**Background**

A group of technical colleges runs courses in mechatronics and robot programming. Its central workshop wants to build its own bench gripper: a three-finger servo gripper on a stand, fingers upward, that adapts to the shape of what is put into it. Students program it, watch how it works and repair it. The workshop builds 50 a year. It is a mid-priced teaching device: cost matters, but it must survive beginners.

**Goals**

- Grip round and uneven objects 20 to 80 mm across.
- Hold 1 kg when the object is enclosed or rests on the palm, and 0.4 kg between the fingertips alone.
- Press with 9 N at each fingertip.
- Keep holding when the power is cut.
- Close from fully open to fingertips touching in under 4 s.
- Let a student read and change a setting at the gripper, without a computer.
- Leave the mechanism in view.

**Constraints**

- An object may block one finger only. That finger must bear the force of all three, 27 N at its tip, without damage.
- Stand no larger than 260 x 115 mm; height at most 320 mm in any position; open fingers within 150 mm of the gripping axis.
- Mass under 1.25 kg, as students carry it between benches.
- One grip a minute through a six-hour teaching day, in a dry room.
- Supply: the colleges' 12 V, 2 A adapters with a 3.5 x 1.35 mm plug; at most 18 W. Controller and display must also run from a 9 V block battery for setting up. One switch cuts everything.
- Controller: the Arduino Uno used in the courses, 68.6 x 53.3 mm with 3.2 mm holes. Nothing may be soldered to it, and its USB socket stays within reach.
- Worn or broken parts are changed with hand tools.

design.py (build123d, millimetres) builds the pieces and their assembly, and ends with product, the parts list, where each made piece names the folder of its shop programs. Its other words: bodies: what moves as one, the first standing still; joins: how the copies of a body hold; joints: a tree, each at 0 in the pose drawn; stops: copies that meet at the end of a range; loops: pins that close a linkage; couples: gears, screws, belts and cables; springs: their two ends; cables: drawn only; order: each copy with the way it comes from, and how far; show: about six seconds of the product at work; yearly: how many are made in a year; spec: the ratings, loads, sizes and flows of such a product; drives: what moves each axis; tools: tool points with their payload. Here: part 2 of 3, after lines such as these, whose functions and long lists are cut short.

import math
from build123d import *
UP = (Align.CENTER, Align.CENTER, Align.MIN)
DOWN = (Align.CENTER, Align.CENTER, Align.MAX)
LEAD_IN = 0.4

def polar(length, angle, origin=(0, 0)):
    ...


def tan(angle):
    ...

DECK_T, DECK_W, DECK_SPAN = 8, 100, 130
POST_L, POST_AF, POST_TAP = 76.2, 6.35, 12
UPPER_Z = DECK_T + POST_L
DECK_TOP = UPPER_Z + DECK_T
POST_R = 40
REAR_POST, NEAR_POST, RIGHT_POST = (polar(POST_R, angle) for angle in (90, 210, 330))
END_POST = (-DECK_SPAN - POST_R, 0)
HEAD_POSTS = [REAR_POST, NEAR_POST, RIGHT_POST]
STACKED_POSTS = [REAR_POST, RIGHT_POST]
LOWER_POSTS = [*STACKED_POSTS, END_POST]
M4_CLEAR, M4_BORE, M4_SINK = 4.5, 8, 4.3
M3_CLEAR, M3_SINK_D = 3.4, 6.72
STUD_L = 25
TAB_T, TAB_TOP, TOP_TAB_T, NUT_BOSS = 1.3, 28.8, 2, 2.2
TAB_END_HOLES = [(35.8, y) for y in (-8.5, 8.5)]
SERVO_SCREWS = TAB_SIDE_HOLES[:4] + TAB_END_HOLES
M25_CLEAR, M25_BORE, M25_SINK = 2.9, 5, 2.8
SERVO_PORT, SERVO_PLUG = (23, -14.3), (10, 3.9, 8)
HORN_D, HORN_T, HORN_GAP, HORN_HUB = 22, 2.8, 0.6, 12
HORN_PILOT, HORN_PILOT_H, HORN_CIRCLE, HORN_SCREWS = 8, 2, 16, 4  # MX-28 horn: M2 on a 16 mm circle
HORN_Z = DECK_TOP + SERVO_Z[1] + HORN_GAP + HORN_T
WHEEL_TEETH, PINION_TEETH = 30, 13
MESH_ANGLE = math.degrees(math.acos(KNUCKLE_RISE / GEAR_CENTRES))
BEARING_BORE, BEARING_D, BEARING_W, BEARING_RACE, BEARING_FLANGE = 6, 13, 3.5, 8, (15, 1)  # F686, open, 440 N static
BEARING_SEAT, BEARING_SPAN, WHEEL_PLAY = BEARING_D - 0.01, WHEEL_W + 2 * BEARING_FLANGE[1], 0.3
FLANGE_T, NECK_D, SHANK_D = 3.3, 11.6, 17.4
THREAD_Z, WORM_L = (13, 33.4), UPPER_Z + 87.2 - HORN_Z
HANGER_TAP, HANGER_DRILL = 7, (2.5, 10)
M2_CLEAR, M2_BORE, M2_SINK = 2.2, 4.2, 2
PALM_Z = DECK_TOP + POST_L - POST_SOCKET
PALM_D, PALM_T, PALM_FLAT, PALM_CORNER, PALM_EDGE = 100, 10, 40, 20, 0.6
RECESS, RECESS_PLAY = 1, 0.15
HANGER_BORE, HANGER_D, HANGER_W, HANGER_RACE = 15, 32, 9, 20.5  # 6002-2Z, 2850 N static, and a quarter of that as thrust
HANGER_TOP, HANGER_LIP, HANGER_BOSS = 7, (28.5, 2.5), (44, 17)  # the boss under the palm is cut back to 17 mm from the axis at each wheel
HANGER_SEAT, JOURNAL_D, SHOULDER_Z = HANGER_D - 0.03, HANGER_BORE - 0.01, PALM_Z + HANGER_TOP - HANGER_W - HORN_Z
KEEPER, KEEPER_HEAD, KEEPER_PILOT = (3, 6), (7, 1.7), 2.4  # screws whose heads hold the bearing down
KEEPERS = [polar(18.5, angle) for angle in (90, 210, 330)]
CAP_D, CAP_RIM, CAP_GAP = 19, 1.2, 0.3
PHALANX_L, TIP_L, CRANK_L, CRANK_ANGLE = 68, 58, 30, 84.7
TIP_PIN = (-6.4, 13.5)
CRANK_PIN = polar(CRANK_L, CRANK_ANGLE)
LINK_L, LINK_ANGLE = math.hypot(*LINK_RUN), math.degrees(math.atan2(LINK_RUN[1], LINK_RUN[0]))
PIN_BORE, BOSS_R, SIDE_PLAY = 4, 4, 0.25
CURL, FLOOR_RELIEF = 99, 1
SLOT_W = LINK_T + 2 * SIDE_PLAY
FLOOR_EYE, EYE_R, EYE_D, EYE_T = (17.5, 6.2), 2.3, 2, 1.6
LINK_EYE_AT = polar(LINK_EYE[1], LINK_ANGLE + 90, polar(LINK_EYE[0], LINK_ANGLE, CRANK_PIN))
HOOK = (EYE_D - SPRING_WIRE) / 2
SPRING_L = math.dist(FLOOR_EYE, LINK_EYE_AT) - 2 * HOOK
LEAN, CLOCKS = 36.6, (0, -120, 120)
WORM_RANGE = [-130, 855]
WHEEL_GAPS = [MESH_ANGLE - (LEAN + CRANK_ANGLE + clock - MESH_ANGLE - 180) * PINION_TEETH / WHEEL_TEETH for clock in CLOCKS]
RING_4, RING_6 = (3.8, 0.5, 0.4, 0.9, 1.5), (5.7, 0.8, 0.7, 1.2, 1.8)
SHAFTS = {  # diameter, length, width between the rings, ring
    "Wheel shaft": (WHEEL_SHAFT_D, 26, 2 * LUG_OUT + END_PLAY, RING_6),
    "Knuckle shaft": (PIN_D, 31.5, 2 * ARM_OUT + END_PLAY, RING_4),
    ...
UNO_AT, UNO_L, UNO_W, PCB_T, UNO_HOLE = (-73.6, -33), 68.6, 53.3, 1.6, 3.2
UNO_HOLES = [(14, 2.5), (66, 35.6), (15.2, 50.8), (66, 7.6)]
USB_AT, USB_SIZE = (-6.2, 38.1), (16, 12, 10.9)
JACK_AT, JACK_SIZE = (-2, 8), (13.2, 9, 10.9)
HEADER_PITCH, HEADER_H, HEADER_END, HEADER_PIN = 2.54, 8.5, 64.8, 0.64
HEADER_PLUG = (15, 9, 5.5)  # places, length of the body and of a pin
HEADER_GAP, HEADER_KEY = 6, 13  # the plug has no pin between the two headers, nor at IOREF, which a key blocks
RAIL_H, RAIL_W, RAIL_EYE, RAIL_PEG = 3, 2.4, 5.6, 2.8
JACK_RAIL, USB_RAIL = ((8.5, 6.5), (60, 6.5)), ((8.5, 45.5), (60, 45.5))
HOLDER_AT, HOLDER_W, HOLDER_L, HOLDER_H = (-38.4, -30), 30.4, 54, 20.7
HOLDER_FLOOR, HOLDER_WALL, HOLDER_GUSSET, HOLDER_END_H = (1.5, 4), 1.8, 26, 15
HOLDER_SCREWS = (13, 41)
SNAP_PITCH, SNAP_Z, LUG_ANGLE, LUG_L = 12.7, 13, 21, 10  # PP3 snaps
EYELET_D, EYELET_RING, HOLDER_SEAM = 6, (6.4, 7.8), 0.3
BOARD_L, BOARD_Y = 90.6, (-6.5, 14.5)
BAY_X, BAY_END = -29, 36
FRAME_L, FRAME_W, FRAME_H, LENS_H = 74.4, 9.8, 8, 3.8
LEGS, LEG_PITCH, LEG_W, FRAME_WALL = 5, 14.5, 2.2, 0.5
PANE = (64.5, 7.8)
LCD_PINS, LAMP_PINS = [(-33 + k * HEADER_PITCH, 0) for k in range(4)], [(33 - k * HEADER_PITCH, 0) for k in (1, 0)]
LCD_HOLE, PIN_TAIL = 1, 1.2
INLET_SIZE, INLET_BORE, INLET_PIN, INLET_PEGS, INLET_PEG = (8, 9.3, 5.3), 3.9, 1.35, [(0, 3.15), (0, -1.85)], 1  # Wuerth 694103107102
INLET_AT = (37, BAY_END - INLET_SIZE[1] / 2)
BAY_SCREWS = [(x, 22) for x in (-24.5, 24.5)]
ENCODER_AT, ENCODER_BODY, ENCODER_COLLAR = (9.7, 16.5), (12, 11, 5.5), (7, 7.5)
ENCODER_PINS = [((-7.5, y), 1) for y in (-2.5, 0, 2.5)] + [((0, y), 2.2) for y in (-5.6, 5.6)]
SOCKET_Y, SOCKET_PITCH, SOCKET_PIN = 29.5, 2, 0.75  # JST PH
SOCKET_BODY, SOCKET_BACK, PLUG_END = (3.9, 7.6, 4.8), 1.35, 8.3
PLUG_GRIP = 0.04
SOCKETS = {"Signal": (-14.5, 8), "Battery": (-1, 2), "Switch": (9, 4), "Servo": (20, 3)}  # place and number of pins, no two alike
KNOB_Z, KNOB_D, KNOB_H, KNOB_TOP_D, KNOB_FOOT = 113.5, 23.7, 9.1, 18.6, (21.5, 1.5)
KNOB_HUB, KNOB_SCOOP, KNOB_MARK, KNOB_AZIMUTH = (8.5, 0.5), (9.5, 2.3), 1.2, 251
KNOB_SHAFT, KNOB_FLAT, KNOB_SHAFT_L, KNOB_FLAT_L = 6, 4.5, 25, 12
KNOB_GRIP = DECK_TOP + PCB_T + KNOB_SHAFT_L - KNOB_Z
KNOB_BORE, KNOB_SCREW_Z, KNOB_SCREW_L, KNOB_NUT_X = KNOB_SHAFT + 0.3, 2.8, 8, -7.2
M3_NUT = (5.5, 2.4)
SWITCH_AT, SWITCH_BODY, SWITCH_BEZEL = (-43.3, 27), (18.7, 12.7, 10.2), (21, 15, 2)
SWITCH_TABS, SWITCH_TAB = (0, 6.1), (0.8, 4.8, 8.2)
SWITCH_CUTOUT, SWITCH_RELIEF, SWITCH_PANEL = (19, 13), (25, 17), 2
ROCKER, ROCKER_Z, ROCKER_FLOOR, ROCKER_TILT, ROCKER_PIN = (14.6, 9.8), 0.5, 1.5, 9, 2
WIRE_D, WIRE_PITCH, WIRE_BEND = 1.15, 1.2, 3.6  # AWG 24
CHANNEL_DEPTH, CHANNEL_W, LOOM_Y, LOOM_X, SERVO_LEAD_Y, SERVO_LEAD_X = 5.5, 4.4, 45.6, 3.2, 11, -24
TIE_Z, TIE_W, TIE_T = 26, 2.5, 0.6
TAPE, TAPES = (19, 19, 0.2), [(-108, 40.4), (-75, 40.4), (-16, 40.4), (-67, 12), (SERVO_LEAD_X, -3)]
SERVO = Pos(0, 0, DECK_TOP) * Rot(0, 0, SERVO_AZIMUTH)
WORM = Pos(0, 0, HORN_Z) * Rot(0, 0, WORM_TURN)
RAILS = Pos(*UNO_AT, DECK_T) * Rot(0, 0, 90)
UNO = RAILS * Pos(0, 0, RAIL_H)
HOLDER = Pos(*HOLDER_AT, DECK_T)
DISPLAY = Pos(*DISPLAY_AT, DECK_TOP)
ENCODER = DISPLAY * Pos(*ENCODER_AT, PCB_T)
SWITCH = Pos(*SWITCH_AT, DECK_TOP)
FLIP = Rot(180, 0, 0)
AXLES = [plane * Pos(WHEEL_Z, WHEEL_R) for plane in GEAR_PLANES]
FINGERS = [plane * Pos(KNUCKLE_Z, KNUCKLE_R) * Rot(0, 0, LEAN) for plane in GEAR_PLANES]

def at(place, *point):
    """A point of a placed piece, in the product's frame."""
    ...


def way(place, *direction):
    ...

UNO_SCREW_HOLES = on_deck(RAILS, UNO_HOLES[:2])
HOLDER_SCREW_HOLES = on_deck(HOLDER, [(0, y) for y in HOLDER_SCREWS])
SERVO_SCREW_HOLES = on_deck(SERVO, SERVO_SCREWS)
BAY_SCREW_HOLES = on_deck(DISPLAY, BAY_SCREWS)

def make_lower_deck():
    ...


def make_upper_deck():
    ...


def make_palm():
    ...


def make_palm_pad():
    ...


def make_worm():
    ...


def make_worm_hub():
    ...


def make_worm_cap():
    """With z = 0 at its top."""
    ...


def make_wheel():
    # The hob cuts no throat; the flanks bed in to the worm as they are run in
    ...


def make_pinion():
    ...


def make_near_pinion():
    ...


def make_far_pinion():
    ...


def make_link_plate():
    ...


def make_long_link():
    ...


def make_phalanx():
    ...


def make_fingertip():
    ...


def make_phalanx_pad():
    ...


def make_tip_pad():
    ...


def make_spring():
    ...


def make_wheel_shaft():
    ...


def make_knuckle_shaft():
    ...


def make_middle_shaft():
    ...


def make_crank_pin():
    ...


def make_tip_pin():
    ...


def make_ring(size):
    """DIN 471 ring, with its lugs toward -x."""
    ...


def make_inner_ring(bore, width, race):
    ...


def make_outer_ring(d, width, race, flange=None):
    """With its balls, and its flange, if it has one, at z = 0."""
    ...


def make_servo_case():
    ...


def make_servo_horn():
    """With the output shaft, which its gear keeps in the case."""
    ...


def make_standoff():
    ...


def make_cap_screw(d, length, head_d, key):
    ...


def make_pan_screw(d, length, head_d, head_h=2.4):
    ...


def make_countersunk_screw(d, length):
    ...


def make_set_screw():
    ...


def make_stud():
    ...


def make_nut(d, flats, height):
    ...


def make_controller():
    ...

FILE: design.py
def make_usb_socket():
    length, width, height = USB_SIZE
    with BuildPart() as socket:
        Box(length, width, height, align=(Align.MIN, Align.CENTER, Align.MIN))
        with BuildSketch(Plane.YZ):
            with Locations((0, height / 2)):
                Rectangle(8.5, 7.8)  # USB type B
                Rectangle(5.6, 3.2, mode=Mode.SUBTRACT)
        extrude(amount=9, mode=Mode.SUBTRACT)
    return socket.part


def make_power_jack():
    length, width, height = JACK_SIZE
    with BuildPart() as jack:
        Box(length, width, height, align=(Align.MIN, Align.CENTER, Align.MIN))
        with BuildSketch(Plane.YZ):
            with Locations((0, height / 2)):
                Circle(6.3 / 2)  # 5.5 x 2.1 barrel plug
                Circle(2 / 2, mode=Mode.SUBTRACT)
        extrude(amount=9, mode=Mode.SUBTRACT)
    return jack.part


def make_header(length, pins):
    with BuildPart() as header:
        Box(length, HEADER_PITCH, HEADER_H, align=(Align.MAX, Align.CENTER, Align.MIN))
        with BuildSketch(Plane.XY.offset(HEADER_H)):
            with Locations(*[(-(k + 0.5) * HEADER_PITCH, 0) for k in range(8 if pins > 14 else 6)], *[((k + 0.5) * HEADER_PITCH - length, 0) for k in range(10 if pins > 14 else 8)]):
                Rectangle(HEADER_PIN - 0.02, HEADER_PIN - 0.02)
        extrude(amount=-6, mode=Mode.SUBTRACT)
    return header.part


def make_header_plug():
    """Right-angle pins on the header's face, with their wires leaving toward -y."""
    places, length, pin_l = HEADER_PLUG
    with BuildPart() as plug:
        with Locations((0, HEADER_PITCH / 2, 0)):
            Box(places * HEADER_PITCH, length, HEADER_PITCH, align=(Align.MAX, Align.MAX, Align.MIN))
        with Locations(*[(-(k + 0.5) * HEADER_PITCH, 0, 0) for k in range(places) if k not in (HEADER_GAP, HEADER_KEY)]):
            Box(HEADER_PIN, HEADER_PIN, pin_l, align=DOWN)
    return plug.part


def make_header_key():
    with BuildPart() as key:
        Box(HEADER_PIN, HEADER_PIN, HEADER_PLUG[2], align=DOWN)
    return key.part


def make_jack_rail():
    (start, y), (end, _) = JACK_RAIL
    with BuildPart() as rail:
        with BuildSketch():
            with Locations(((start + end) / 2, y)):
                Rectangle(end - start, RAIL_W)
            with Locations((UNO_HOLES[0][0], (UNO_HOLES[0][1] + y) / 2 - 0.75)):
                SlotCenterToCenter(y - UNO_HOLES[0][1] - 1.5, RAIL_EYE, rotation=90)
            with Locations((end - 4, y)):
                Circle(RAIL_EYE / 2)
            with Locations(UNO_HOLES[0]):
                Circle(UNO_HOLE / 2, mode=Mode.SUBTRACT)
        extrude(amount=RAIL_H)
        with Locations((end - 4, y)):
            Cylinder(RAIL_PEG / 2, RAIL_H, align=DOWN)
        chamfer(rail.edges().sort_by(Axis.Z)[0], LEAD_IN)
    return rail.part


def make_usb_rail():
    (start, y), (end, _) = USB_RAIL
    with BuildPart() as rail:
        with BuildSketch():
            with Locations(((start + end) / 2, y)):
                Rectangle(end - start, RAIL_W)
            for hole, root in ((UNO_HOLES[1], (end - 5, y - 1)), (UNO_HOLES[2], (UNO_HOLES[2][0], y + 1.5))):
                SlotCenterPoint([(a + b) / 2 for a, b in zip(hole, root)], hole, RAIL_EYE)
            with Locations(UNO_HOLES[1]):
                Circle(UNO_HOLE / 2, mode=Mode.SUBTRACT)
        extrude(amount=RAIL_H)
        with Locations((*UNO_HOLES[2], RAIL_H)):
            Cylinder(RAIL_PEG / 2 + 0.1, PCB_T, align=UP)
        chamfer(rail.edges().sort_by(Axis.Z)[-1], LEAD_IN)
    return rail.part


def make_battery_holder():
    under, floor = HOLDER_FLOOR
    with BuildPart() as holder:
        with BuildSketch(Plane.YZ):
            Polygon((0, under), (HOLDER_L, under), (HOLDER_L, floor), (HOLDER_WALL + HOLDER_GUSSET, floor), (HOLDER_WALL, HOLDER_H), (0, HOLDER_H), align=None)
        extrude(amount=HOLDER_W / 2, both=True)
        with Locations((0, HOLDER_WALL, floor)):
            Box(HOLDER_W - 2 * HOLDER_WALL, HOLDER_L, HOLDER_H, align=(Align.CENTER, Align.MIN, Align.MIN), mode=Mode.SUBTRACT)
        # End wall, with a bead that holds the battery down.
        with BuildSketch(Plane.YZ):
            inside = HOLDER_L - HOLDER_WALL
            Polygon((inside, floor), (HOLDER_L, floor), (HOLDER_L, HOLDER_END_H), (inside, HOLDER_END_H), (inside - 0.8, HOLDER_END_H - 1.4), (inside, HOLDER_END_H - 5), align=None)
        extrude(amount=HOLDER_W / 2, both=True)
        with Locations(*[(x, y, 0) for x in (-HOLDER_W / 2 + 3, HOLDER_W / 2 - 3) for y in (4, HOLDER_L / 2 - 5, HOLDER_L - 4)], *[(0, y, 0) for y in HOLDER_SCREWS]):
            Box(6, 8, under, align=UP)
        with Locations(*[(0, y, floor) for y in HOLDER_SCREWS]):
            CounterSinkHole(3.2 / 2, M3_SINK_D / 2, counter_sink_angle=90)
        with BuildSketch(Plane.XZ):
            with Locations(*[(side * SNAP_PITCH / 2, SNAP_Z) for side in (-1, 1)]):
                Circle(3 / 2)
        extrude(amount=-HOLDER_WALL, mode=Mode.SUBTRACT)
        # A ring round each eyelet, and the seam between base and walls.
        with BuildSketch(Plane.XZ):
            with Locations(*[(side * SNAP_PITCH / 2, SNAP_Z) for side in (-1, 1)]):
                Circle(EYELET_RING[1] / 2)
                Circle(EYELET_RING[0] / 2, mode=Mode.SUBTRACT)
        extrude(amount=-HOLDER_SEAM, mode=Mode.SUBTRACT)
        with BuildSketch(Plane.XY.offset(floor)):
            with Locations((0, HOLDER_L / 2)):
                Rectangle(HOLDER_W, HOLDER_L)
                Rectangle(HOLDER_W - 2 * HOLDER_SEAM, HOLDER_L - 2 * HOLDER_SEAM, mode=Mode.SUBTRACT)
        extrude(amount=-HOLDER_SEAM, mode=Mode.SUBTRACT)
    return holder.part


def make_holder_contact():
    """Eyelet, solder lug and snap, with z out of the holder's wall."""
    with BuildPart() as contact:
        with BuildSketch():
            Circle(EYELET_D / 2)
            SlotCenterPoint((0, -LUG_L / 2), (0, -LUG_L), 3.2)
            with Locations((0, -LUG_L)):
                Circle(1.6 / 2, mode=Mode.SUBTRACT)
        extrude(amount=0.4)
        Cone(5 / 2, 4 / 2, 1, align=UP)
        Cylinder(3 / 2, HOLDER_WALL, align=DOWN)
        with Locations((0, 0, -HOLDER_WALL)):
            Cylinder(5.7 / 2, 2.8, align=DOWN)
        Hole(2 / 2)
    return contact.part


def socket_pins(x, pins):
    return [(x + (k - (pins - 1) / 2) * SOCKET_PITCH, SOCKET_Y) for k in range(pins)]


def board_outline():
    with BuildSketch() as outline:
        Polygon((-BOARD_L / 2, BOARD_Y[0]), (BOARD_L / 2, BOARD_Y[0]), (BOARD_L / 2, BAY_END), (BAY_X, BAY_END), (BAY_X, BOARD_Y[1]), (-BOARD_L / 2, BOARD_Y[1]), align=None)
        fillet([v for v in outline.vertices() if v.X > BAY_X - 1 and v.Y > 0], 2)
    return outline.sketch


def make_display_board():
    with BuildPart() as board:
        extrude(board_outline(), amount=PCB_T)
        with Locations(*BAY_SCREWS):
            Hole(UNO_HOLE / 2)
        with Locations(*LCD_PINS, *LAMP_PINS):
            Hole(LCD_HOLE / 2)
        with Locations(INLET_AT):
            with Locations(*INLET_PEGS):
                Hole(INLET_PEG / 2)
        for (x, y), d in ENCODER_PINS:
            with Locations((ENCODER_AT[0] + x, ENCODER_AT[1] + y)):
                Hole(d / 2)
        with Locations(*[pin for socket in SOCKETS.values() for pin in socket_pins(*socket)]):
            Hole(SOCKET_PIN / 2)
    return board.part


def make_display_frame():
    """The LCD's bezel, with five tabs a side."""
    with BuildPart() as frame:
        with BuildSketch(Plane.XY.offset(LENS_H)):
            Rectangle(FRAME_L, FRAME_W)
            Rectangle(*PANE, mode=Mode.SUBTRACT)
        extrude(amount=FRAME_H - LENS_H)
        add(Pos(0, 0, LENS_H) * make_display_glass(), mode=Mode.SUBTRACT)
        with GridLocations(LEG_PITCH, FRAME_W - FRAME_WALL, LEGS, 2):
            Box(LEG_W, FRAME_WALL, LENS_H, align=UP)
    return frame.part


def make_display_glass():
    with BuildPart() as glass:
        Box(FRAME_L - 2 * FRAME_WALL, FRAME_W - 2 * FRAME_WALL, FRAME_H - LENS_H - FRAME_WALL, align=UP)
    return glass.part


def make_display_lens():
    """The LCD's backlight, with the pins of glass and lamps."""
    with BuildPart() as lens:
        with BuildSketch():
            Rectangle(FRAME_L, FRAME_W)
            with GridLocations(LEG_PITCH, FRAME_W - FRAME_WALL, LEGS, 2):
                Rectangle(LEG_W, FRAME_WALL, mode=Mode.SUBTRACT)
        extrude(amount=LENS_H)
        with Locations(*LCD_PINS, *LAMP_PINS):
            Cylinder(LCD_HOLE / 2 - 0.1, PCB_T + PIN_TAIL, align=DOWN)
    return lens.part


def make_supply_jack():
    """Open toward +y."""
    with BuildPart() as jack:
        Box(*INLET_SIZE, align=UP)
        with BuildSketch(Plane.XZ.offset(-INLET_SIZE[1] / 2)):
            with Locations((0, INLET_SIZE[2] / 2)):
                Circle(INLET_BORE / 2)  # 3.5 x 1.35 barrel plug
                Circle(INLET_PIN / 2, mode=Mode.SUBTRACT)
        extrude(amount=INLET_SIZE[1] - 1.5, mode=Mode.SUBTRACT)
        with Locations(*INLET_PEGS):
            Cylinder(INLET_PEG / 2 - 0.05, 1, align=DOWN)
    return jack.part


def make_socket(pins):
    """JST PH side-entry socket, hanging under z = 0 and open toward +y."""
    width, depth, height = (pins - 1) * SOCKET_PITCH + SOCKET_BODY[0], *SOCKET_BODY[1:]
    with BuildPart() as socket:
        with Locations((0, -SOCKET_BACK, 0)):
            Box(width, depth, height, align=(Align.CENTER, Align.MIN, Align.MAX))
        with GridLocations(SOCKET_PITCH, 0, pins, 1):
            Cylinder(SOCKET_PIN / 2 - 0.05, PCB_T + PIN_TAIL, align=UP)
        add(make_plug(pins, -PLUG_GRIP), mode=Mode.SUBTRACT)
    return socket.part


def make_plug(pins, fit=0):
    width, mouth, height = (pins - 1) * SOCKET_PITCH + SOCKET_BODY[0], SOCKET_BODY[1] - SOCKET_BACK, SOCKET_BODY[2]
    with BuildPart() as plug:
        with BuildSketch(Plane.XZ.offset(-mouth)):
            with Locations((0, -height / 2)):
                Rectangle(width - 1.2 + fit, height - 1.4 + fit)
            with Locations((0, -height)):
                Rectangle(width - 4.4, 1, align=(Align.CENTER, Align.MIN))  # key
        extrude(amount=4.8)
        with Locations((0, mouth, -height / 2)):
            Box(width, PLUG_END - mouth, height - 0.4, align=(Align.CENTER, Align.MIN, Align.CENTER))
    return plug.part


def make_motor_plug(fit=0):
    with BuildPart() as plug:
        Box(SERVO_PLUG[0] + fit, SERVO_PLUG[1] + fit, SERVO_PLUG[2], align=UP)
        Box(*SERVO_PLUG[:2], 1, align=DOWN)
        with Locations((0, SERVO_PLUG[1] / 2, 0)):
            Box(5, 1.2, SERVO_PLUG[2], align=UP)  # key
    return plug.part


def make_cable_tie():
    """Round the rear standoff and the loom."""
    hexagon = [polar(POST_AF / math.sqrt(3), angle) for angle in (30, -30, -90, -150, 150)]
    loom = [(LOOM_X + x * 2.1 * WIRE_PITCH, LOOM_Y - POST_R + y * 1.6 * WIRE_PITCH) for x, y in ((-1, 1), (1, 1), (1, -1))]
    with BuildSketch() as inside:
        Polygon(*reversed(hexagon + loom), align=None)
    with BuildPart() as tie:
        extrude(offset(inside.sketch, TIE_T, mode=Mode.PRIVATE), amount=TIE_W / 2, both=True)
        with Locations((LOOM_X, loom[0][1], 0)):
            Box(3.6, 2.2, 3.6, align=(Align.CENTER, Align.MIN, Align.CENTER))
        extrude(inside.sketch, amount=TIE_W, both=True, mode=Mode.SUBTRACT)
    return tie.part


def make_tape():
    with BuildPart() as tape:
        Box(*TAPE, align=DOWN)
    return tape.part


def make_encoder():
    with BuildPart() as encoder:
        Box(*ENCODER_BODY, align=UP)
        Cylinder(ENCODER_COLLAR[0] / 2, ENCODER_COLLAR[1], align=UP)
        with Locations((0, 0, ENCODER_COLLAR[1])):
            Hole(KNOB_SHAFT / 2 + 0.02, depth=ENCODER_COLLAR[1] - 1)
        for (x, y), d in ENCODER_PINS:
            with Locations((x, y, 1)):
                Cylinder(d / 2 - 0.1, 4.2, align=DOWN)
            with Locations((x * 0.85, y, 1)):
                Box(3, 0.6, 0.5, align=DOWN)
    return encoder.part


def make_encoder_shaft():
    """With z = 0 at the underside of the knob."""
    foot = DECK_TOP + PCB_T + 1 - KNOB_Z
    with BuildPart() as spindle:
        with Locations((0, 0, foot)):
            Cylinder(KNOB_SHAFT / 2, KNOB_GRIP - foot, align=UP)
        with Locations((KNOB_SHAFT / 2 - KNOB_FLAT, 0, KNOB_GRIP - KNOB_FLAT_L)):
            Box(KNOB_SHAFT, KNOB_SHAFT, KNOB_D, align=(Align.MAX, Align.CENTER, Align.MIN), mode=Mode.SUBTRACT)
    return spindle.part


def make_knob():
    with BuildPart() as knob:
        with BuildSketch(Plane.XZ):
            with BuildLine():
                hub, rim = (KNOB_HUB[0] / 2, -KNOB_HUB[1]), (KNOB_D / 2, KNOB_FOOT[1])
                Polyline((KNOB_TOP_D / 2, KNOB_H), (0, KNOB_H), (0, hub[1]), hub, (hub[0], 0), (KNOB_FOOT[0] / 2, 0), rim)
                TangentArc(rim, (KNOB_TOP_D / 2, KNOB_H), tangent=(-0.1, 1))
            make_face()
        revolve(axis=Axis.Z)
        # A scoop for the finger, and the mark.
        with Locations((0, 0, KNOB_H - KNOB_SCOOP[1] + KNOB_SCOOP[0])):
            Cylinder(KNOB_SCOOP[0], KNOB_D, rotation=(0, 90, 0), mode=Mode.SUBTRACT)
        with Locations((KNOB_TOP_D / 2 + 0.5, 0, KNOB_FOOT[1])):
            Box(KNOB_D, KNOB_MARK, KNOB_H, align=(Align.MIN, Align.CENTER, Align.MIN), mode=Mode.SUBTRACT)
        with Locations((0, 0, KNOB_GRIP)):
            Cylinder(KNOB_BORE / 2, KNOB_H, align=DOWN, mode=Mode.SUBTRACT)
        # A set screw in a captive nut bears on the shaft's flat
        with Locations(Plane.YZ * Pos(0, KNOB_SCREW_Z)):
            Cylinder(M3_CLEAR / 2, KNOB_D, align=DOWN, mode=Mode.SUBTRACT)
        with Locations((KNOB_NUT_X, 0, KNOB_SCREW_Z + M3_NUT[0] / 2 + 0.1)):
            Box(M3_NUT[1] + 0.3, M3_NUT[0] * 2 / math.sqrt(3) + 0.3, KNOB_H, align=(Align.MIN, Align.CENTER, Align.MAX), mode=Mode.SUBTRACT)
    return knob.part


def make_switch():
    with BuildPart() as switch:
        with BuildSketch():
            Rectangle(*SWITCH_BODY[:2])
        extrude(amount=-SWITCH_BODY[2])
        Box(*SWITCH_BEZEL, align=UP)
        with BuildSketch(Plane.XZ):
            end = SWITCH_BODY[0] / 2
            Polygon((end, -SWITCH_PANEL), (end, -SWITCH_PANEL - 4), (end + 0.6, -SWITCH_PANEL), align=None)
            mirror(about=Plane.YZ)
        extrude(amount=2.5, both=True)
        with Locations((0, 0, ROCKER_Z - ROCKER_FLOOR)):
            Box(ROCKER[0] + 0.4, ROCKER[1] + 0.2, 2 * SWITCH_BEZEL[2], align=UP, mode=Mode.SUBTRACT)
        with Locations((0, 0, ROCKER_Z)):
            Cylinder(ROCKER_PIN / 2 + 0.02, ROCKER[1] + 1.6, rotation=(90, 0, 0), mode=Mode.SUBTRACT)
    return switch.part


def make_switch_rocker():
    with BuildPart() as rocker:
        with BuildSketch(Plane.XZ):
            rise = ROCKER[0] * tan(ROCKER_TILT)
            Polygon((0, -ROCKER_FLOOR), (ROCKER[0], rise - ROCKER_FLOOR), (ROCKER[0], rise + 2.4), (0, 2.4), align=None)
            mirror(about=Plane.YZ)
            Circle(ROCKER[0] / 2, mode=Mode.INTERSECT)
        extrude(amount=ROCKER[1] / 2, both=True)
        Cylinder(ROCKER_PIN / 2, ROCKER[1] + 1.4, rotation=(90, 0, 0))
    return rocker.part


def make_switch_tab():
    thickness, width, length = SWITCH_TAB
    with BuildPart() as tab:
        with BuildSketch(Plane.YZ) as blade:
            Rectangle(width, length, align=(Align.CENTER, Align.MAX))
            fillet(blade.vertices().group_by(Axis.Y)[0], 2)
            with Locations((0, 3 - length)):
                Circle(1.8 / 2, mode=Mode.SUBTRACT)
        extrude(amount=thickness / 2, both=True)
    return tab.part


def ring_places(place, name):
    """The two rings of a shaft, with their lugs hanging down."""
    _, _, grip, (_, groove_w, *_) = SHAFTS[name]
    axis = way(place, 0, 0, 1)
    return [Location(Plane(origin=at(place, 0, 0, side * (grip + groove_w) / 2), x_dir=(0, 0, 1), z_dir=axis)) for side in (-1, 1)]


TIPS = [finger * Pos(PHALANX_L, 0) for finger in FINGERS]
SHAFT_PLACES = {"Wheel shaft": AXLES, "Knuckle shaft": FINGERS, "Middle shaft": TIPS, "Crank pin": [f * Pos(*CRANK_PIN) for f in FINGERS], "Tip pin": [t * Pos(*TIP_PIN) for t in TIPS]}
PINS = ["Knuckle shaft", "Middle shaft", "Crank pin", "Tip pin"]
PAD = Location(Plane.XZ.offset(BOSS_R - RECESS))
SPRING_WAY = Vector(LINK_EYE_AT) - Vector(FLOOR_EYE)
SPRING = Location(Plane(origin=Vector(FLOOR_EYE) + SPRING_WAY.normalized() * HOOK, x_dir=(0, 0, 1), z_dir=SPRING_WAY))
BEARINGS = [axle * side * Pos(0, 0, BEARING_SPAN / 2) for axle in AXLES for side in (FLIP, Location())]
CRANKS = [finger * Rot(0, 0, CRANK_ANGLE) for finger in FINGERS]
HANGER = WORM * Pos(0, 0, SHOULDER_Z + HANGER_W)
CAP = HANGER * Pos(0, 0, CAP_RIM)
HEADER = UNO * Pos(HEADER_END, HEADER_PITCH, PCB_T)
KNOB = Pos(*at(ENCODER, 0, 0, 0)[:2], KNOB_Z) * Rot(0, 0, KNOB_AZIMUTH)
CONTACTS = [HOLDER * Location(Plane.XZ) * Pos(side * SNAP_PITCH / 2, SNAP_Z) * Rot(0, 0, LUG_ANGLE) for side in (-1, 1)]

if __name__ == "__main__":
    standoff, wheel, link_plate, long_link = make_standoff(), make_wheel(), make_link_plate(), make_long_link()
    phalanx, fingertip, phalanx_pad, tip_pad, spring = make_phalanx(), make_fingertip(), make_phalanx_pad(), make_tip_pad(), make_spring()
    wheel_shaft, knuckle_shaft, middle_shaft, crank_pin, tip_pin = make_wheel_shaft(), make_knuckle_shaft(), make_middle_shaft(), make_crank_pin(), make_tip_pin()
    small_ring, large_ring = make_ring(RING_4), make_ring(RING_6)
    inner_ring, outer_ring = make_inner_ring(BEARING_BORE, BEARING_W, BEARING_RACE), make_outer_ring(BEARING_D, BEARING_W, BEARING_RACE, BEARING_FLANGE)
    post_screw, servo_screw, horn_screw = make_cap_screw(4, 12, 7, 3), make_cap_screw(2.5, 10, 4.5, 2), make_cap_screw(2, 4, 3.8, 1.5)
    controller_screw, board_screw, bearing_screw = make_pan_screw(3, 12, 5.6), make_pan_screw(3, 8, 5.6), make_pan_screw(*KEEPER, *KEEPER_HEAD)
    sunk_screw, stud, nut = make_countersunk_screw(3, 10), make_stud(), make_nut(2.5, 5, 2)
    contact, tab, tape = make_holder_contact(), make_switch_tab(), make_tape()
    assembly = Compound(children=[
        make_lower_deck(),  # Lower deck-1
        Pos(0, 0, UPPER_Z) * make_upper_deck(),  # Upper deck-1
        *[Pos(x, y, DECK_T) * standoff for x, y in LOWER_POSTS],  # Standoff
        *[Pos(x, y, DECK_TOP) * standoff for x, y in HEAD_POSTS],  # Standoff
        *[Pos(x, y, M4_SINK) * FLIP * post_screw for x, y in LOWER_POSTS],  # Post screw
        Pos(*END_POST, DECK_TOP - M4_SINK) * post_screw,  # Post screw-4
        Pos(*NEAR_POST, UPPER_Z + M4_SINK) * FLIP * post_screw,  # Post screw-5
        *[Pos(x, y, PALM_Z + PALM_T - RECESS - M4_SINK) * post_screw for x, y in HEAD_POSTS],  # Post screw
        *[Pos(x, y, UPPER_Z + (DECK_T + STUD_L) / 2) * stud for x, y in STACKED_POSTS],  # Stud
        SERVO * make_servo_case(),  # Servo case-1
        WORM * make_servo_horn(),  # Servo horn-1
        *[Pos(x, y, UPPER_Z + M25_SINK) * FLIP * servo_screw for x, y in SERVO_SCREW_HOLES],  # Servo screw
        *[SERVO * Pos(x, y, TAB_T) * Rot(0, 0, 90 * ((x, y) in TAB_END_HOLES)) * nut for x, y in SERVO_SCREWS],  # Servo nut
        WORM * make_worm_hub(),  # Worm hub-1
        *[WORM * place * Pos(0, 0, FLANGE_T - M2_SINK) * horn_screw for place in PolarLocations(HORN_CIRCLE / 2, HORN_SCREWS)],  # Horn screw
        WORM * Pos(0, 0, HORN_PILOT_H) * make_cap_screw(2.5, 6, 4.5, 2),  # Hub screw-1
        WORM * make_worm(),  # Worm-1
        HANGER * make_inner_ring(HANGER_BORE, HANGER_W, HANGER_RACE),  # Worm bearing inner ring-1
        HANGER * make_outer_ring(HANGER_D, HANGER_W, HANGER_RACE),  # Worm bearing outer ring-1
        *[Pos(x, y, PALM_Z + HANGER_TOP) * bearing_screw for x, y in KEEPERS],  # Bearing screw
        CAP * make_worm_cap(),  # Worm cap-1
        CAP * sunk_screw,  # Worm screw-1
        Pos(0, 0, PALM_Z) * make_palm(),  # Palm-1
        Pos(0, 0, PALM_Z + PALM_T - RECESS) * make_palm_pad(),  # Palm pad-1
        *[axle * Rot(0, 0, gap + 180 / WHEEL_TEETH) * wheel for axle, gap in zip(AXLES, WHEEL_GAPS)],  # Wheel
        *[place * inner_ring for place in BEARINGS],  # Bearing inner ring
        *[place * outer_ring for place in BEARINGS],  # Bearing outer ring
        CRANKS[0] * Rot(0, 0, CLOCKS[0]) * make_pinion(),  # Pinion-1

        CRANKS[1] * Rot(0, 0, CLOCKS[1]) * make_near_pinion(),  # Near pinion-1
        CRANKS[2] * Rot(0, 0, CLOCKS[2]) * make_far_pinion(),  # Far pinion-1
        *[crank * side * Pos(0, 0, SLOT_W / 2) * link_plate for crank in CRANKS for side in (FLIP, Location())],  # Link plate
        *[finger * Pos(*CRANK_PIN) * Rot(0, 0, LINK_ANGLE) * long_link for finger in FINGERS],  # Long link
        *[finger * phalanx for finger in FINGERS],  # Phalanx
        *[tip * fingertip for tip in TIPS],  # Fingertip
        *[finger * PAD * phalanx_pad for finger in FINGERS],  # Phalanx pad
        *[tip * PAD * tip_pad for tip in TIPS],  # Tip pad
        *[finger * SPRING * spring for finger in FINGERS],  # Spring
        *[place * wheel_shaft for place in SHAFT_PLACES["Wheel shaft"]],  # Wheel shaft
        *[place * knuckle_shaft for place in SHAFT_PLACES["Knuckle shaft"]],  # Knuckle shaft
        *[place * middle_shaft for place in SHAFT_PLACES["Middle shaft"]],  # Middle shaft
        *[place * crank_pin for place in SHAFT_PLACES["Crank pin"]],  # Crank pin
        *[place * tip_pin for place in SHAFT_PLACES["Tip pin"]],  # Tip pin
        *[ring * large_ring for place in AXLES for ring in ring_places(place, "Wheel shaft")],  # Large circlip
        *[ring * small_ring for name in PINS for place in SHAFT_PLACES[name] for ring in ring_places(place, name)],  # Small circlip
        RAILS * make_jack_rail(),  # Jack rail-1
        RAILS * make_usb_rail(),  # USB rail-1
        UNO * make_controller(),  # Controller-1
        UNO * Pos(*USB_AT, PCB_T) * make_usb_socket(),  # USB socket-1
        UNO * Pos(*JACK_AT, PCB_T) * make_power_jack(),  # Power jack-1
        UNO * Pos(HEADER_END, UNO_W - HEADER_PITCH, PCB_T) * make_header(47.2, 18),  # Digital header-1
        HEADER * make_header(38.1, 14),  # Analog header-1
        HEADER * Pos(-(HEADER_KEY + 0.5) * HEADER_PITCH, 0, HEADER_H) * make_header_key(),  # Header key-1
        HEADER * Pos(0, 0, HEADER_H) * make_header_plug(),  # Header plug-1
        *[Pos(x, y, DECK_T + RAIL_H + PCB_T) * controller_screw for x, y in UNO_SCREW_HOLES],  # Controller screw
        HOLDER * make_battery_holder(),  # Battery holder-1
        *[place * contact for place in CONTACTS],  # Holder contact
        *[Pos(x, y, DECK_T + HOLDER_FLOOR[1]) * sunk_screw for x, y in HOLDER_SCREW_HOLES],  # Holder screw
        DISPLAY * make_display_board(),  # Display board-1
        DISPLAY * Pos(0, 0, PCB_T) * make_display_lens(),  # Display lens-1
        DISPLAY * Pos(0, 0, PCB_T) * make_display_frame(),  # Display frame-1
        DISPLAY * Pos(0, 0, PCB_T + LENS_H) * make_display_glass(),  # Display glass-1
        DISPLAY * Pos(*INLET_AT, PCB_T) * make_supply_jack(),  # Supply jack-1
        *[Pos(x, y, DECK_TOP + PCB_T) * board_screw for x, y in BAY_SCREW_HOLES],  # Board screw
        DISPLAY * Pos(SOCKETS["Signal"][0], SOCKET_Y) * make_socket(SOCKETS["Signal"][1]),  # Signal socket-1
        DISPLAY * Pos(SOCKETS["Battery"][0], SOCKET_Y) * make_socket(SOCKETS["Battery"][1]),  # Battery socket-1
        DISPLAY * Pos(SOCKETS["Switch"][0], SOCKET_Y) * make_socket(SOCKETS["Switch"][1]),  # Switch socket-1
        DISPLAY * Pos(SOCKETS["Servo"][0], SOCKET_Y) * make_socket(SOCKETS["Servo"][1]),  # Servo socket-1
        DISPLAY * Pos(SOCKETS["Signal"][0], SOCKET_Y) * make_plug(SOCKETS["Signal"][1]),  # Signal plug-1
        DISPLAY * Pos(SOCKETS["Battery"][0], SOCKET_Y) * make_plug(SOCKETS["Battery"][1]),  # Battery plug-1
        DISPLAY * Pos(SOCKETS["Switch"][0], SOCKET_Y) * make_plug(SOCKETS["Switch"][1]),  # Switch plug-1
        DISPLAY * Pos(SOCKETS["Servo"][0], SOCKET_Y) * make_plug(SOCKETS["Servo"][1]),  # Servo plug-1
        SERVO * Pos(*SERVO_PORT) * make_motor_plug(),  # Motor plug-1
        Pos(*REAR_POST, TIE_Z) * make_cable_tie(),  # Cable tie-1
        *[Pos(x, y, UPPER_Z) * tape for x, y in TAPES],  # Tape
        ENCODER * make_encoder(),  # Encoder-1
        KNOB * make_encoder_shaft(),  # Encoder shaft-1
        KNOB * make_knob(),  # Knob-1
        KNOB * Pos(KNOB_SHAFT / 2 - KNOB_FLAT - KNOB_SCREW_L, 0, KNOB_SCREW_Z) * Rot(0, -90, 0) * make_set_screw(),  # Knob screw-1
        KNOB * Location(Plane.YZ) * Pos(0, KNOB_SCREW_Z, KNOB_NUT_X) * make_nut(3, *M3_NUT),  # Knob nut-1
        SWITCH * make_switch(),  # Switch-1
        SWITCH * Pos(0, 0, ROCKER_Z) * Rot(0, -ROCKER_TILT, 0) * make_switch_rocker(),  # Switch rocker-1
        *[SWITCH * Pos(x, 0, -SWITCH_BODY[2]) * tab for x in SWITCH_TABS],  # Switch tab
    ])

WHITE = "white plastic"
SERVO_UNIT = "Dynamixel MX-28T bus servo 12 V 1.4 A 2.5 Nm"
UNO_UNIT = "Arduino Uno R3 SMD controller board"
HOLDER_UNIT = "9 V PP3 battery holder with solder lugs"
ENCODER_UNIT = "rotary encoder Alps EC12E, 24 detents, flatted shaft 6 x 25"
LCD_UNIT = "character LCD 16 x 1 in a steel bezel, chip on glass, I2C, 5 V, green backlight 20 mA"
SWITCH_UNIT = "snap-in rocker switch 21 x 15, 6 A"
BEARING_UNIT = "flanged ball bearing F686 6 x 13 x 3.5"
HANGER_UNIT = "ball bearing 6002-2Z 15 x 32 x 9"
PINIONS = ["Pinion", "Near pinion", "Far pinion"]


def made(name, material, finish):
    return {name: {"folder": name.lower().replace(" ", "_"), "material": material, "finish": finish}}


def tapped(d, pitch, start, end):
    return {"male": False, "d": d, "pitch": pitch, "from": list(start), "to": list(end)}


pieces = {
    **made("Lower deck", "ABS", WHITE), **made("Upper deck", "ABS", WHITE), **made("Palm", "ABS", WHITE),
    **made("Phalanx", "ABS", WHITE), **made("Fingertip", "ABS", WHITE), **made("Long link", "aluminium 6061-T6", "white paint"),
    **made("Link plate", "aluminium 7075-T6", "white paint"), **{name: made(name, "alloy steel 42CrMo4", "nickel")[name] for name in (*PINIONS, "Knuckle shaft")},
    **made("Worm", "stainless steel 420", "stainless steel"), **made("Worm cap", "stainless steel 303", "stainless steel"),
    **made("Worm hub", "aluminium 7075-T6", "aluminium"), **made("Wheel", "phosphor bronze", "tin"),
    **made("Palm pad", "rubber NR", "#3c3c3c rubber"), **made("Phalanx pad", "rubber NR", "#b4b4b4 rubber"), **made("Tip pad", "rubber NR", "#b4b4b4 rubber"),
    **{name: made(name, "stainless steel 303", "stainless steel")[name] for name in SHAFTS if name != "Knuckle shaft"},
    **made("Spring", "spring steel", "steel"),
    **made("Jack rail", "ABS", "#cfc6c2 plastic"), **made("USB rail", "ABS", "#cfc6c2 plastic"),
    **made("Display board", "FR4", "#b5281e plastic"), **made("Knob", "ABS", "#e4f500 plastic"),
    "Standoff": {"bought": "hexagon standoff 6.35 x 76.2, M4 female both ends", "material": "aluminium 6061-T6", "finish": "aluminium", "grams": 6.4,
                 "threads": [tapped(4, 0.7, (0, 0, 0), (0, 0, POST_TAP)), tapped(4, 0.7, (0, 0, POST_L), (0, 0, POST_L - POST_TAP))]},
    "Servo case": {"bought": SERVO_UNIT, "material": "PA6-GF30", "finish": "#1c1c1c plastic", "grams": 66},
    "Servo horn": {"bought": SERVO_UNIT, "material": "aluminium 6061-T6", "finish": "#2a2a2a paint", "grams": 6,
                   "threads": [tapped(2.5, 0.45, (0, 0, HORN_PILOT_H), (0, 0, HORN_PILOT_H - 8)), *[tapped(2, 0.4, (*polar(HORN_CIRCLE / 2, 90 * k), 0), (*polar(HORN_CIRCLE / 2, 90 * k), -HORN_T)) for k in range(HORN_SCREWS)]]},
    "Bearing inner ring": {"bought": BEARING_UNIT, "material": "bearing steel 100Cr6", "finish": "steel", "grams": 0.6},
    "Bearing outer ring": {"bought": BEARING_UNIT, "material": "bearing steel 100Cr6", "finish": "steel", "grams": 1.6},
    "Worm bearing inner ring": {"bought": HANGER_UNIT, "material": "bearing steel 100Cr6", "finish": "steel", "grams": 9},
    "Worm bearing outer ring": {"bought": HANGER_UNIT, "material": "bearing steel 100Cr6", "finish": "steel", "grams": 23},
    "Bearing screw": {"bought": "washer-head screw for plastics 3 x 6, head 7", "material": "bolt steel 23MnB4", "finish": "zinc steel", "grams": 0.6,
                      "threads": [{"male": True, "d": KEEPER[0], "pitch": -1.3, "from": [0, 0, 0], "to": [0, 0, -KEEPER[1]]}]},
    "Display frame": {"bought": LCD_UNIT, "material": "steel DC01", "finish": "#8c8c8c paint", "grams": 3.5},
    "Display lens": {"bought": LCD_UNIT, "material": "acrylic", "finish": "#80f060 plastic", "grams": 3.3},
    "Display glass": {"bought": LCD_UNIT, "material": "glass", "finish": "#6fae48 plastic", "grams": 5},
    "Supply jack": {"bought": "DC socket Wuerth 694103107102 for a 3.5 x 1.35 plug, 18 V 5 A", "material": "PBT-GF30", "finish": "#2c2c2c plastic", "grams": 0.7},
    "Large circlip": {"bought": "retaining ring (circlip) DIN 471 6 x 0.7", "material": "spring steel", "finish": "blackened steel", "grams": 0.1, "flexible": True},
    "Small circlip": {"bought": "retaining ring (circlip) DIN 471 4 x 0.4", "material": "spring steel", "finish": "blackened steel", "grams": 0.03, "flexible": True},
    "Controller": {"bought": UNO_UNIT, "material": "FR4", "finish": "#0c2a78 plastic", "grams": 16},
    "USB socket": {"bought": UNO_UNIT, "material": "steel DC01", "finish": "#e0d6ce paint", "grams": 3.5},
    "Power jack": {"bought": UNO_UNIT, "material": "PBT-GF30", "finish": "#2c2c2c plastic", "grams": 1.8},
    "Digital header": {"bought": UNO_UNIT, "material": "PBT-GF30", "finish": "#2c2c2c plastic", "grams": 1.6},
    "Analog header": {"bought": UNO_UNIT, "material": "PBT-GF30", "finish": "#2c2c2c plastic", "grams": 1.3},
    "Battery holder": {"bought": HOLDER_UNIT, "material": "PA6", "finish": "#747474 plastic", "grams": 8},
    "Holder contact": {"bought": HOLDER_UNIT, "material": "brass C260", "finish": "nickel", "grams": 0.6},
    "Encoder": {"bought": ENCODER_UNIT, "material": "PBT-GF30", "finish": "#606468 plastic", "grams": 2},
    "Encoder shaft": {"bought": ENCODER_UNIT, "material": "aluminium 6061-T6", "finish": "#d2c8c4 paint", "grams": 1.2},
    "Switch": {"bought": SWITCH_UNIT, "material": "PA6", "finish": "black plastic", "grams": 2.6},
    "Switch rocker": {"bought": SWITCH_UNIT, "material": "PA6", "finish": "black plastic", "grams": 0.7},
    "Switch tab": {"bought": SWITCH_UNIT, "material": "brass C260", "finish": "nickel", "grams": 0.3},
    **{f"{name} socket": {"bought": f"JST PH socket S{pins}B-PH-K, {pins} pins, 2 A", "material": "PA6", "finish": "#eee8d8 plastic", "grams": pins / 10} for name, (_, pins) in SOCKETS.items()},
    **{f"{name} plug": {"bought": f"JST PH plug PHR-{pins}, keyed, 2 A", "material": "PA6", "finish": "#eee8d8 plastic", "grams": pins / 15} for name, (_, pins) in SOCKETS.items()},
    "Motor plug": {"bought": "Molex 5264 plug, 3 pins, keyed, 3 A", "material": "PA6", "finish": "#eee8d8 plastic", "grams": 0.4},
    "Header plug": {"bought": "right-angle pin plug, 15 places at 2.54, keyed, 3 A", "material": "PBT-GF30", "finish": "#2c2c2c plastic", "grams": 1.5},
    "Header key": {"bought": "polarising key for 2.54 headers", "material": "PA6", "finish": "#2c2c2c plastic", "grams": 0.01},
    "Tape": {"bought": "self-adhesive polyester tape 19 x 19", "material": "PET", "finish": WHITE, "grams": 0.1, "flexible": True},
    "Cable tie": {"bought": "cable tie 2.5 x 100", "material": "PA6", "finish": WHITE, "grams": 0.15, "flexible": True},
    "Post screw": {"bought": "ISO4762 M4x12"}, "Stud": {"bought": f"ROD M4x{STUD_L}"},
    "Servo screw": {"bought": "ISO4762 M2.5x10"}, "Servo nut": {"bought": "ISO4032 M2.5"},
    "Horn screw": {"bought": "ISO4762 M2x4"}, "Hub screw": {"bought": "ISO4762 M2.5x6"},
    "Worm screw": {"bought": "ISO10642 M3x10"}, "Knob screw": {"bought": f"ISO4026 M3x{KNOB_SCREW_L}"}, "Knob nut": {"bought": "ISO4032 M3"},
    "Controller screw": {"bought": "ISO7045 M3x12"}, "Board screw": {"bought": "ISO7045 M3x8"},
    "Holder screw": {"bought": "ISO10642 M3x10"},
}

pieces["Worm"]["threads"] = [tapped(3, 0.5, (0, 0, WORM_L), (0, 0, WORM_L - HANGER_TAP))]
for name, holes, depth in (("Lower deck", UNO_SCREW_HOLES + HOLDER_SCREW_HOLES, DECK_T), ("Upper deck", BAY_SCREW_HOLES, DECK_T)):
    pieces[name]["threads"] = [tapped(3, 0.5, (x, y, DECK_T), (x, y, DECK_T - depth)) for x, y in holes]

Y, Z = [0, 1, 0], [0, 0, 1]
BELOW, PLUG_PATH = [0, 0, -1], [[0, 6, 0], [0, 0, -15]]
PAYLOAD, TIP_FORCE, TORQUE_LIMIT = 1, 9, 1


def copies(name, *numbers):
    return [f"{name}-{n}" for n in numbers]


def rings(name, n):
    first = 2 * n - 1 if name == "Wheel shaft" else 6 * PINS.index(name) + 2 * n - 1
    return copies("Large circlip" if name == "Wheel shaft" else "Small circlip", first, first + 1)


def pinned(name, n):
    return [f"{name}-{n}", *rings(name, n)]


def put(what, side=Z, travel=30):
    return {"put": [what] if isinstance(what, str) else what, "from": side, "travel": travel}


def pin_steps(name, n):
    sides = [way(FINGERS[n - 1], 0, 0, side) for side in (-1, 1)]
    return [put(f"{name}-{n}", sides[1], SHAFTS[name][1] + 4), *[put(ring, side, 5) for ring, side in zip(rings(name, n), sides)]]


bodies = {
    "frame": ["Lower deck-1"], "knob": ["Knob-1", "Knob screw-1", "Knob nut-1", "Encoder shaft-1"], "rocker": ["Switch rocker-1"],
    "worm": ["Worm-1", "Worm cap-1", "Worm screw-1", "Worm bearing inner ring-1", "Worm hub-1", "Servo horn-1", "Hub screw-1", *copies("Horn screw", 1, 2, 3, 4)],
}
joints = [
    {"name": "worm", "type": "hinge", "on": "frame", "moves": "worm", "at": [0, 0, HORN_Z], "axis": BELOW, "range": WORM_RANGE},
    {"name": "knob", "type": "hinge", "on": "frame", "moves": "knob", "at": at(KNOB, 0, 0, 0), "axis": BELOW, "holds_by": ["Encoder-1", "Encoder shaft-1"]},
    {"name": "switch", "type": "hinge", "on": "frame", "moves": "rocker", "at": at(SWITCH, 0, 0, ROCKER_Z), "axis": Y, "range": [0, 2 * ROCKER_TILT], "holds_by": ["Switch-1", "Switch rocker-1"]},
]
joins = [
    ["Palm pad-1", "Palm-1", "glue"],  # a tape that peels off, as the head's screws lie under the pad
    *[[tape, "Upper deck-1", "glue"] for tape in copies("Tape", *range(1, len(TAPES) + 1))],
    ["Switch-1", "Upper deck-1", "snap"], ["Cable tie-1", "Standoff-1", "tie"],
    ["Worm bearing outer ring-1", "Palm-1", "press"], ["Header key-1", "Analog header-1", "press"],
    *[[part, "Display board-1", "solder"] for part in ("Encoder-1", "Display lens-1", "Supply jack-1")], *[[f"{name} socket-1", "Display board-1", "solder"] for name in SOCKETS],
    *[[part, "Controller-1", "solder"] for part in ("USB socket-1", "Power jack-1", "Digital header-1", "Analog header-1")],
    # Plugs hold by their contacts and friction locks, and pull out by hand
    ["Motor plug-1", "Servo case-1", "press"], ["Header plug-1", "Analog header-1", "press"], *[[f"{name} plug-1", f"{name} socket-1", "press"] for name in SOCKETS],
]
couples, loops, stops, springs, groups = [], [], [], [], []
head_steps = [
    put("Palm-1"), put(["Worm bearing inner ring-1", "Worm bearing outer ring-1"], Z, 12), put(copies("Bearing screw", 1, 2, 3), Z, 12),
    put("Worm-1", BELOW, 10), put("Worm cap-1", Z, 10), put("Worm screw-1", Z, 15),
]
for n, (finger, axle) in enumerate(zip(FINGERS, AXLES), 1):
    opening, closing = way(finger, 0, 0, 1), way(finger, 0, 0, -1)
    wheel, crank, phalanx, tip, link = (f"{name} {n}" for name in ("wheel", "short link", "phalanx", "tip", "long link"))
    bodies[wheel] = [f"Wheel-{n}", *copies("Bearing outer ring", 2 * n - 1, 2 * n)]
    pinion, plates = f"{PINIONS[n - 1]}-1", copies("Link plate", 2 * n - 1, 2 * n)
    # Each pin floats between its rings, and is counted to one of the two links that it joins
    bodies[crank] = [pinion, *plates, *pinned("Knuckle shaft", n), *pinned("Crank pin", n)]
    bodies[phalanx] = [f"Phalanx-{n}", f"Phalanx pad-{n}", f"Spring-{n}", *pinned("Middle shaft", n)]
    bodies[tip] = [f"Fingertip-{n}", f"Tip pad-{n}", *pinned("Tip pin", n)]
    bodies[link] = [f"Long link-{n}"]
    joints += [
        {"name": wheel, "type": "hinge", "on": "frame", "moves": wheel, "at": at(axle, 0, 0, 0), "axis": opening},
        {"name": f"knuckle {n}", "type": "hinge", "on": "frame", "moves": crank, "at": at(finger, 0, 0, 0), "axis": closing},
        {"name": f"yield {n}", "type": "hinge", "on": crank, "moves": phalanx, "at": at(finger, 0, 0, 0), "axis": opening},
        # A tip curls as the short link runs on past its phalanx, so the worm closes first.
        {"name": f"middle {n}", "type": "hinge", "on": phalanx, "moves": tip, "at": at(finger, PHALANX_L, 0, 0), "axis": closing, "range": [0, CURL], "after": {"worm": round(LEAN * PINION_TEETH)}},
        {"name": f"tip pin {n}", "type": "hinge", "on": tip, "moves": link, "at": at(TIPS[n - 1], *TIP_PIN, 0), "axis": opening},
    ]
    couples += [
        {"follows": wheel, "drive": "worm", "ratio": 1 / WHEEL_TEETH, "between": [f"Wheel-{n}", "Worm-1"]},
        {"follows": f"knuckle {n}", "drive": wheel, "ratio": WHEEL_TEETH / PINION_TEETH, "between": [pinion, f"Wheel-{n}"]},
    ]
    loops.append({"between": [link, crank], "at": at(finger, *CRANK_PIN, 0), "axis": opening})
    stops += [{"joint": f"middle {n}", "at": 0, "between": [f"Fingertip-{n}", f"Phalanx-{n}"]}, {"joint": "worm", "at": WORM_RANGE[0], "between": [f"Phalanx-{n}", "Palm-1"]}]
    stops.append({"joint": f"middle {n}", "at": CURL, "between": [f"Fingertip-{n}", f"Long link-{n}"]})
    springs.append({"copy": f"Spring-{n}", "from": [phalanx, at(finger * SPRING, 0, 0, 0)], "to": [link, at(finger * SPRING, 0, 0, SPRING_L)]})
    joins += [[f"Phalanx pad-{n}", f"Phalanx-{n}", "glue"], [f"Tip pad-{n}", f"Fingertip-{n}", "glue"]]
    joins += [[side, pinion, "glue"] for side in plates]  # retaining compound takes up the hexagon's play
    joins += [[f"Bearing outer ring-{k}", f"Wheel-{n}", "press"] for k in (2 * n - 1, 2 * n)]
    joins += [[ring, f"{name}-{n}", "snap"] for name in SHAFTS for ring in rings(name, n)]
    front, back, outward = way(finger, 0, -1, 0), way(finger, 0, 1, 0), way(axle, 0, 1, 0)
    groups += [
        {"group": wheel, "steps": [put(f"Wheel-{n}"), *[put([f"Bearing inner ring-{k}", f"Bearing outer ring-{k}"], side, 6) for k, side in ((2 * n - 1, closing), (2 * n, opening))]]},
        {"group": tip, "steps": [put(f"Fingertip-{n}"), put(f"Tip pad-{n}", front, 8), put(f"Long link-{n}", back, 20), *pin_steps("Tip pin", n)]},
        {"group": crank, "steps": [put(pinion), put(plates[0], closing, 6), put(plates[1], opening, 6)]},
        # The spring is laid in first, and hooked on the long link last
        {"group": f"finger {n}", "steps": [
            put(f"Phalanx-{n}"), put(f"Phalanx pad-{n}", front, 8), put(f"Spring-{n}", back, 30), put(f"@{tip}", back, 40), *pin_steps("Middle shaft", n),
            put(f"@{crank}", way(finger, -1, 0, 0), 25), *pin_steps("Crank pin", n)]},
    ]
    head_steps += [put(f"@{wheel}", outward, 45), *pin_steps("Wheel shaft", n), put(f"@finger {n}", way(axle, *polar(1, MESH_ANGLE), 0), 30), *pin_steps("Knuckle shaft", n)]

# Screws and studs in metal are set with a thread locker, and the gears greased; both are of kinds that ABS bears.
# Each lead is made up on the bench, those of switch and holder soldered to their lugs, and is only plugged in here.
order = [
    *groups,
    {"group": "head", "steps": head_steps},
    {"group": "display", "steps": [
        put("Display board-1"), put("Supply jack-1", Z, 10), put([f"{name} socket-1" for name in SOCKETS], BELOW, 10), put(["Encoder-1", "Encoder shaft-1"], Z, 10),
        put(["Display lens-1", "Display glass-1", "Display frame-1"], Z, 10)]},
    {"group": "knob", "steps": [put("Knob-1"), put("Knob nut-1", BELOW, 8)]},
    {"group": "upper deck", "steps": [
        put("Upper deck-1"), put(["Servo case-1", "Servo horn-1"]),
        *[{"put": [f"Servo nut-{k}"], "path": [[0, 0, 3], way(SERVO, *((12, 0, 0) if (x, y) in TAB_END_HOLES else (0, math.copysign(12, y), 0)))]} for k, (x, y) in enumerate(SERVO_SCREWS, 1)],
        put("Hub screw-1", Z, 10), put("Worm hub-1", Z, 10), put(copies("Horn screw", 1, 2, 3, 4), Z, 20), put("Motor plug-1", BELOW, 20),
        put("@display"), put(copies("Board screw", 1, 2), Z, 15), put("@knob", Z, 10), put("Knob screw-1", way(KNOB, -1, 0, 0), 12),
        put(["Switch-1", "Switch rocker-1", "Switch tab-1", "Switch tab-2"], Z, 25), {"put": ["Switch plug-1", "Servo plug-1"], "path": PLUG_PATH},
        put(copies("Standoff", 4, 5, 6)), put("Post screw-5", BELOW, 20), put(copies("Stud", 1, 2), BELOW), put(copies("Standoff", 1, 2, 3), BELOW), put("Post screw-4"),
        # The servo lies loose in its seat until the worm is in its hub, and is screwed down where the worm, centred between its wheels, has put it.
        put("@head", Z, 60), put(copies("Post screw", 6, 7, 8)), put(copies("Servo screw", 1, 2, 3, 4, 5, 6), BELOW, 15), put("Palm pad-1", Z, 10)]},
    put("Lower deck-1"),
    put(["Jack rail-1", "USB rail-1"], Z, 10),
    put(["Controller-1", "USB socket-1", "Power jack-1", "Digital header-1", "Analog header-1"]), put(copies("Controller screw", 1, 2)),
    put("Header key-1", Z, 10), put("Header plug-1", Z, 10),
    put(["Battery holder-1", "Holder contact-1", "Holder contact-2"]), put(copies("Holder screw", 1, 2)),
    put("@upper deck", Z, 40), put(copies("Post screw", 1, 2, 3), BELOW, 20),
    {"put": ["Signal plug-1", "Battery plug-1"], "path": PLUG_PATH}, put(copies("Tape", *range(1, len(TAPES) + 1)), BELOW, 5), {"put": ["Cable tie-1"], "in_place": "tied"},
]


def wire(colour, *corners):
    """A wire along straight runs, bent round each corner."""
    points = [Vector(corner) for corner in corners]
    ways = [(b - a).normalized() for a, b in zip(points, points[1:])]
    through = [(points[0], ways[0])]
    for corner, into, out in zip(points[1:], ways, ways[1:]):
        back = WIRE_BEND * tan(into.get_angle(out) / 2)
        through += [(corner - into * back, into), (corner + out * back, out)]
    return {"d": WIRE_D, "finish": f"{colour} plastic", "through": [["frame", list(point), list(heading)] for point, heading in [*through, (points[-1], ways[-1])]]}


def plug_pin(name, k):
    return at(DISPLAY, socket_pins(*SOCKETS[name])[k][0], SOCKET_Y + PLUG_END, -SOCKET_BODY[2] / 2)


def loom_wire(colour, name, k, place, turn_x, *end):
    """From pin k of a plug along the channel, down the standoff and over the lower deck to turn_x; None in a later corner keeps the last value."""
    x, y, z = plug_pin(name, k)
    lane, layer = LOOM_Y + (1 - place % 3) * WIRE_PITCH, (1.5 - place // 3) * WIRE_PITCH
    level, floor = UPPER_Z + CHANNEL_DEPTH / 2 + layer, DECK_T + 2.1 * WIRE_PITCH - layer
    corners = [(x, y, z), (x, y + 3, z), (x, y + 11, level), (x, lane, level), (LOOM_X + layer, lane, level), (LOOM_X + layer, lane, floor), (turn_x, lane, floor)]
    for corner in end:
        corners.append(tuple(last if value is None else value for last, value in zip(corners[-1], corner)))
    return wire(colour, *corners)


def header_wire(colour, k):
    """From pin k of the signal plug to A5 down to A0, VIN and GND."""
    x, y, z = at(HEADER, -(k + (k >= HEADER_GAP) + 0.5) * HEADER_PITCH, HEADER_PITCH / 2 - HEADER_PLUG[1], HEADER_H + HEADER_PITCH / 2)
    return loom_wire(colour, "Signal", k, k + 2 * (k > 0), x + 4 + k * WIRE_PITCH, (None, y, None), (None, None, z), (x, y, z))


def battery_wire(colour, k):
    """One between the holder's feet and one beside it, and round into the eye of a lug."""
    x, y, z = at(CONTACTS[k], 0, -LUG_L, 0.4)
    return loom_wire(colour, "Battery", k, k + 1, x + 2 * WIRE_BEND, (None, y - WIRE_BEND - WIRE_PITCH, None), (x, None, z), (x, y, z))


def servo_wire(colour, k):
    x, y, z = plug_pin("Servo", k)
    end, level, side = at(SERVO, SERVO_PORT[0] + (k - 1) * 2.5, SERVO_PORT[1], -1), UPPER_Z + 1.5, (1 - k) * WIRE_PITCH
    return wire(colour, (x, y, z), (x, SERVO_LEAD_Y + side, z), (x + 8, SERVO_LEAD_Y + side, level), (SERVO_LEAD_X + side, SERVO_LEAD_Y + side, level), (SERVO_LEAD_X + side, end[1], level), (end[0], end[1], level), end)


def switch_wire(k):
    x, y, z = plug_pin("Switch", 1 + k)
    tab, lane, level = at(SWITCH, SWITCH_TABS[1 - k], -SWITCH_TAB[1] / 2, 3 - SWITCH_BODY[2] - SWITCH_TAB[2]), SERVO_LEAD_Y + (2.9 - k) * WIRE_PITCH, UPPER_Z + 3
    return wire("red", (x, y, z), (x, lane, z), (x + 10, lane, level), (tab[0], lane, level), (tab[0], lane, tab[2]), tab)


# Rails. 12 V, 2 A: an adapter in the display board's jack; the controller's own jack stays empty. 9 V: a PP3 battery, if fitted, behind a 0.5 A fuse (battery lead).
#   Main rail, 11.6 V (8.6 V on the battery): from either supply through its diode, the rocker switch (switch lead) and a 2 A fuse. The switch is the stop: it cuts everything, and the worm holds.
#   Servo rail, 11.5 V: from the main rail through a current limiter, which passes 0.6 A at most, cuts off after 0.1 s of that, and stays off under 10 V. Its copper, plugs and wires bear the motor's 1.4 A all the same.
#   So the battery runs only controller and display, for setting up.
#   Controller's VIN, 0.1 A: from the main rail through a diode (signal lead 7, ground on 8). 5 V, 30 mA: the display board's regulator, for LCD, encoder and pull-ups.
# Servo, with its own driver and position encoder: ground, supply and half-duplex data on the servo lead. The data go to A2 (signal lead 4), a software port at 57600 baud, so that D0 and D1 are left to USB.
# Servo rail good: from the limiter to A3 (signal lead 3). LCD: I2C on A5 and A4 (signal lead 1 and 2). Knob's encoder: A1 and A0 (signal lead 5 and 6).
# The controller only ever pulls these lines low, so on USB alone it feeds nothing back.
cables = [
    *[header_wire(colour, k) for k, colour in enumerate(("white", "grey", "orange", "yellow", "green", "blue", "red", "black"))],
    *[battery_wire(colour, k) for k, colour in enumerate(("black", "red"))],
    *[switch_wire(k) for k in (0, 1)],
    *[servo_wire(colour, k) for k, colour in enumerate(("black", "red", "yellow"))],
]
